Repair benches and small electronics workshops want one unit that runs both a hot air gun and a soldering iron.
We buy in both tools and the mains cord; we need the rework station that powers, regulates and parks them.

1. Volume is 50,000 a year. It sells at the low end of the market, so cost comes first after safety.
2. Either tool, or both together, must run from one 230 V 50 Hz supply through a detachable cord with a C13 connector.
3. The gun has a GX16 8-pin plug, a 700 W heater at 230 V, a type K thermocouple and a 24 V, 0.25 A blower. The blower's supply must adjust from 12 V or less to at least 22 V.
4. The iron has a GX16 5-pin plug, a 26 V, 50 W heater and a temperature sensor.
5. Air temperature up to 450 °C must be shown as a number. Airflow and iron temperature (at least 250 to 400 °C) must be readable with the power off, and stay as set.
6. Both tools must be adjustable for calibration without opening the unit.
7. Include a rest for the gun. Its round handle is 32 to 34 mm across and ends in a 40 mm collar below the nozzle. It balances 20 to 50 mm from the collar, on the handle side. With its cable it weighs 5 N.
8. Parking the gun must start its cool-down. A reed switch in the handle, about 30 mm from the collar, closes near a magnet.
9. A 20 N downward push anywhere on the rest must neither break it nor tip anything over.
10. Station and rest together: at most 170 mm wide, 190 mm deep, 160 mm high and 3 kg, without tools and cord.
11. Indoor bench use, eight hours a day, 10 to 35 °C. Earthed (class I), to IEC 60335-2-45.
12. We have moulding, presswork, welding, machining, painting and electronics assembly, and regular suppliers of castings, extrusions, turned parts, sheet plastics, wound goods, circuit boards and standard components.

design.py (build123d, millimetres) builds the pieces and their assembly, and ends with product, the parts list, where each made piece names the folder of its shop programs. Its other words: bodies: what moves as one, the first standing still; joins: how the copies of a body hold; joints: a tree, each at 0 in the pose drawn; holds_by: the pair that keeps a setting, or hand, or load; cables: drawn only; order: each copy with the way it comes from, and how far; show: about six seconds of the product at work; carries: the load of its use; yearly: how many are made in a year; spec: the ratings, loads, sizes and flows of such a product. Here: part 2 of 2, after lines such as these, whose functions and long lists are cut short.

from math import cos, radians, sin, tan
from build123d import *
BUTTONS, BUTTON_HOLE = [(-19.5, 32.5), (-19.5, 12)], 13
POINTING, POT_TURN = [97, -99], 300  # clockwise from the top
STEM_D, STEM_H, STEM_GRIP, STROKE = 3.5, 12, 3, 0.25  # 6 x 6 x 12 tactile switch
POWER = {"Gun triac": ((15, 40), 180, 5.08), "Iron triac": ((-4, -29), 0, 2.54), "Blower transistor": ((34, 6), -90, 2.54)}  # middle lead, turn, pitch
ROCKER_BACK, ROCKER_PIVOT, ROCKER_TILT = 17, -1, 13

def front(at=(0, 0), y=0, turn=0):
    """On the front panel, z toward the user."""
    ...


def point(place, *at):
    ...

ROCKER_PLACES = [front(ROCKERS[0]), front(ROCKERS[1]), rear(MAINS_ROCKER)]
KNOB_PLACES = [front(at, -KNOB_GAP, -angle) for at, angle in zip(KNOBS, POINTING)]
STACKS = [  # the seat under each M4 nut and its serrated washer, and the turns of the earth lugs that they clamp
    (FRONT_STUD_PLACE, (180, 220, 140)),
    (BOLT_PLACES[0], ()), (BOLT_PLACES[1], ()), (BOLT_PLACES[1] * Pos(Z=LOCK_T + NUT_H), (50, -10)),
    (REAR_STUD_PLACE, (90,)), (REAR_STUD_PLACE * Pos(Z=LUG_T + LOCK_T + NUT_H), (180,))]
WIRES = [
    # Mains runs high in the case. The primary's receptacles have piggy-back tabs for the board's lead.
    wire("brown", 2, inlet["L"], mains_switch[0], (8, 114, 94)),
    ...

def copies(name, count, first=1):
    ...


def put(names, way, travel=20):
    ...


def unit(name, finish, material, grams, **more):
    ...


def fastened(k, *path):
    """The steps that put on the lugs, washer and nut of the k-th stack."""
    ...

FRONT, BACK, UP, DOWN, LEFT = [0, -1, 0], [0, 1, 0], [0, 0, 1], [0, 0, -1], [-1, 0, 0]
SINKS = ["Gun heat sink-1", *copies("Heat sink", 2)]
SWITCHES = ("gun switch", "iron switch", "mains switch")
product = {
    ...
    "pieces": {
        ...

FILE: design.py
        "Transformer": unit("safety transformer EI76 x 42, 80 VA, 230 V to 26 V 2.3 A, 24 V 0.5 A and 10 V 0.2 A, with thermal fuse and flying leads", "zinc steel", "steel", 1650),
    },

    "bodies": {
        "frame": ["Case-1"],
        "air knob": ["Knob-1", "Knob cap-1", "Potentiometer shaft-1"],
        "iron knob": ["Knob-2", "Knob cap-2", "Potentiometer shaft-2"],
        "up": ["Button-1", "Switch stem-1"],
        "down": ["Button-2", "Switch stem-2"],
        **{name: [f"Rocker paddle-{k}"] for k, name in enumerate(SWITCHES, 1)},
    },
    "joins": [
        ["Window-1", "Front panel-1", "glue"],
        *[[foot, "Case-1", "glue"] for foot in copies("Foot", 4)],
        *[[magnet, "Cradle-1", "glue"] for magnet in copies("Magnet", 2)],
        *[[post, "Front panel-1", "weld"] for post in (*copies("Post", 4), "Welded earth stud-1")],
        ["Earth stud-1", "Rear panel-1", "weld"],
        # The split shaft and the button's slit hub grip by their spring; the flange keeps a loose button in
        *[[f"{a}-{k}", f"{b}-{k}", "press"] for k in (1, 2) for a, b in (("Knob", "Potentiometer shaft"), ("Button", "Switch stem"))],
        *[[f"Knob cap-{k}", f"Knob-{k}", "glue"] for k in (1, 2)],  # solvent cement
        *[[part, "Board-1", "solder"] for part in (*copies("Potentiometer", 2), *copies("Tactile switch", 2), "LED display-1", "Heater lamp-1", "Gun heat sink-1")],
        *[join for name, sink in zip(POWER, SINKS) for join in ([f"{name}-1", "Board-1", "solder"], [sink, f"{name}-1", "clamp"])],
        *[[switch, "Front panel-1", "snap"] for switch in copies("Rocker switch", 2)],
        *[[f"{tool} socket insert-1", part, "press"] for tool, pins in (("Gun", 8), ("Iron", 5)) for part in (f"{tool} socket-1", *copies(f"{tool} socket pin", pins))],
        ["Rocker switch-3", "Rear panel-1", "snap"], ["Mains inlet-1", "Rear panel-1", "snap"],
    ],
    "joints": [
        *[{"name": name, "type": "hinge", "on": "frame", "moves": name, "at": KNOB_PLACES[k].position, "axis": BACK,
           "range": [-POT_TURN / 2 - POINTING[k], POT_TURN / 2 - POINTING[k]], "holds_by": [f"Potentiometer-{k + 1}", f"Potentiometer shaft-{k + 1}"]}
          for k, name in enumerate(("air knob", "iron knob"))],
        *[{"name": name, "type": "slide", "on": "frame", "moves": name, "at": front(at).position, "axis": BACK, "range": [0, STROKE]} for name, at in zip(("up", "down"), BUTTONS)],
        *[{"name": name, "type": "hinge", "on": "frame", "moves": name, "at": point(place, 0, 0, ROCKER_PIVOT), "axis": -place.x_axis.direction,
           "range": [0, 2 * ROCKER_TILT], "holds_by": [f"Rocker switch-{k}", f"Rocker paddle-{k}"]} for k, (name, place) in enumerate(zip(SWITCHES, ROCKER_PLACES), 1)],
    ],
    "cables": WIRES,
    "order": [
        {"put": ["Case-1"]},
        put("Transformer-1", FRONT, 150), put(copies("Lock washer", 2, len(STACKS) + 1), DOWN), put(copies("Transformer screw", 2), DOWN),
        *fastened(2, [0, 0, 14], [0, -50, 0]), *fastened(3, [0, 0, 14], [0, 40, 0]),
        put(copies("Foot", 4), DOWN),
        {"group": "board", "steps": [
            {"put": ["Board-1"]},
            put([f"{name}-1" for name in POWER], BACK), put(SINKS, BACK, 25), put(["LED display-1", "Heater lamp-1"], FRONT),
            *[put([f"{a}-{k}", f"{b}-{k}"], FRONT) for k in (1, 2) for a, b in (("Potentiometer", "Potentiometer shaft"), ("Tactile switch", "Switch stem"))],
            put(copies("Button", 2), FRONT)]},
        *[{"group": f"knob {k}", "steps": [{"put": [f"Knob-{k}"]}, put(f"Knob cap-{k}", FRONT)]} for k in (1, 2)],
        {"group": "front", "steps": [
            {"put": ["Front panel-1"]},
            put([*copies("Post", 4), "Welded earth stud-1"], BACK), put("Window-1", BACK),
            put(["Gun socket-1", "Gun socket insert-1", *copies("Gun socket pin", 8)], FRONT),
            put(["Iron socket-1", "Iron socket insert-1", *copies("Iron socket pin", 5)], FRONT),
            put(copies("Socket washer", 2), BACK), put(copies("Socket nut", 2), BACK), *fastened(1, [0, 20, 0]),
            *[put([f"Rocker switch-{k}", f"Rocker paddle-{k}"], FRONT) for k in (1, 2)],
            put("@board", BACK, 30), put(copies("Board washer", 4), BACK), put(copies("Board screw", 4), BACK),
            put("@knob 1", FRONT), put("@knob 2", FRONT)]},
        # Each panel is wired and plugged in before it is laid on
        put("@front", FRONT, 40), put("Bezel-1", FRONT, 30), put(copies("Case screw", 4), FRONT),
        *fastened(4, [0, 0, 14], [0, 40, 0]),  # the free ends of both panels' earth leads
        {"group": "rear", "steps": [
            {"put": ["Rear panel-1"]},
            put("Earth stud-1", FRONT), *fastened(5, [0, -20, 0]), *fastened(6, [0, -20, 0]),
            put("Mains inlet-1", BACK, 30), put(["Rocker switch-3", "Rocker paddle-3"], BACK)]},
        put("@rear", BACK, 40), put("Bezel-2", BACK), put(copies("Case screw", 4, 5), BACK),
        {"group": "cradle", "steps": [{"put": ["Cradle-1"]}, put(copies("Magnet", 2), DOWN, 45)]},
        put("@cradle", LEFT), put(copies("Cradle screw", 2), LEFT, 60),
    ],
    "show": [
        {"move": {name: 2 * ROCKER_TILT for name in SWITCHES}, "seconds": 0.7},
        {"light": True, "seconds": 0.5},
        *[{"move": {name: at}, "seconds": 0.3} for name in ("up", "down") for at in (STROKE, 0)],
        {"move": {"air knob": -200}, "seconds": 1.4},
        {"move": {"iron knob": 210}, "seconds": 1.4},
        {"move": {"air knob": -60}, "seconds": 0.8},
    ],
    "carries": [{"on": ["Cradle-1"], "newtons": 5}],  # the gun and its cable
    "spec": {"volts": 230, "watts": 750, "size": [153, 171, 142], "grams": 2400,
             "loads": [{"on": "Cradle-1", "newtons": 20, "way": DOWN}]},  # a hand that docks the gun
}
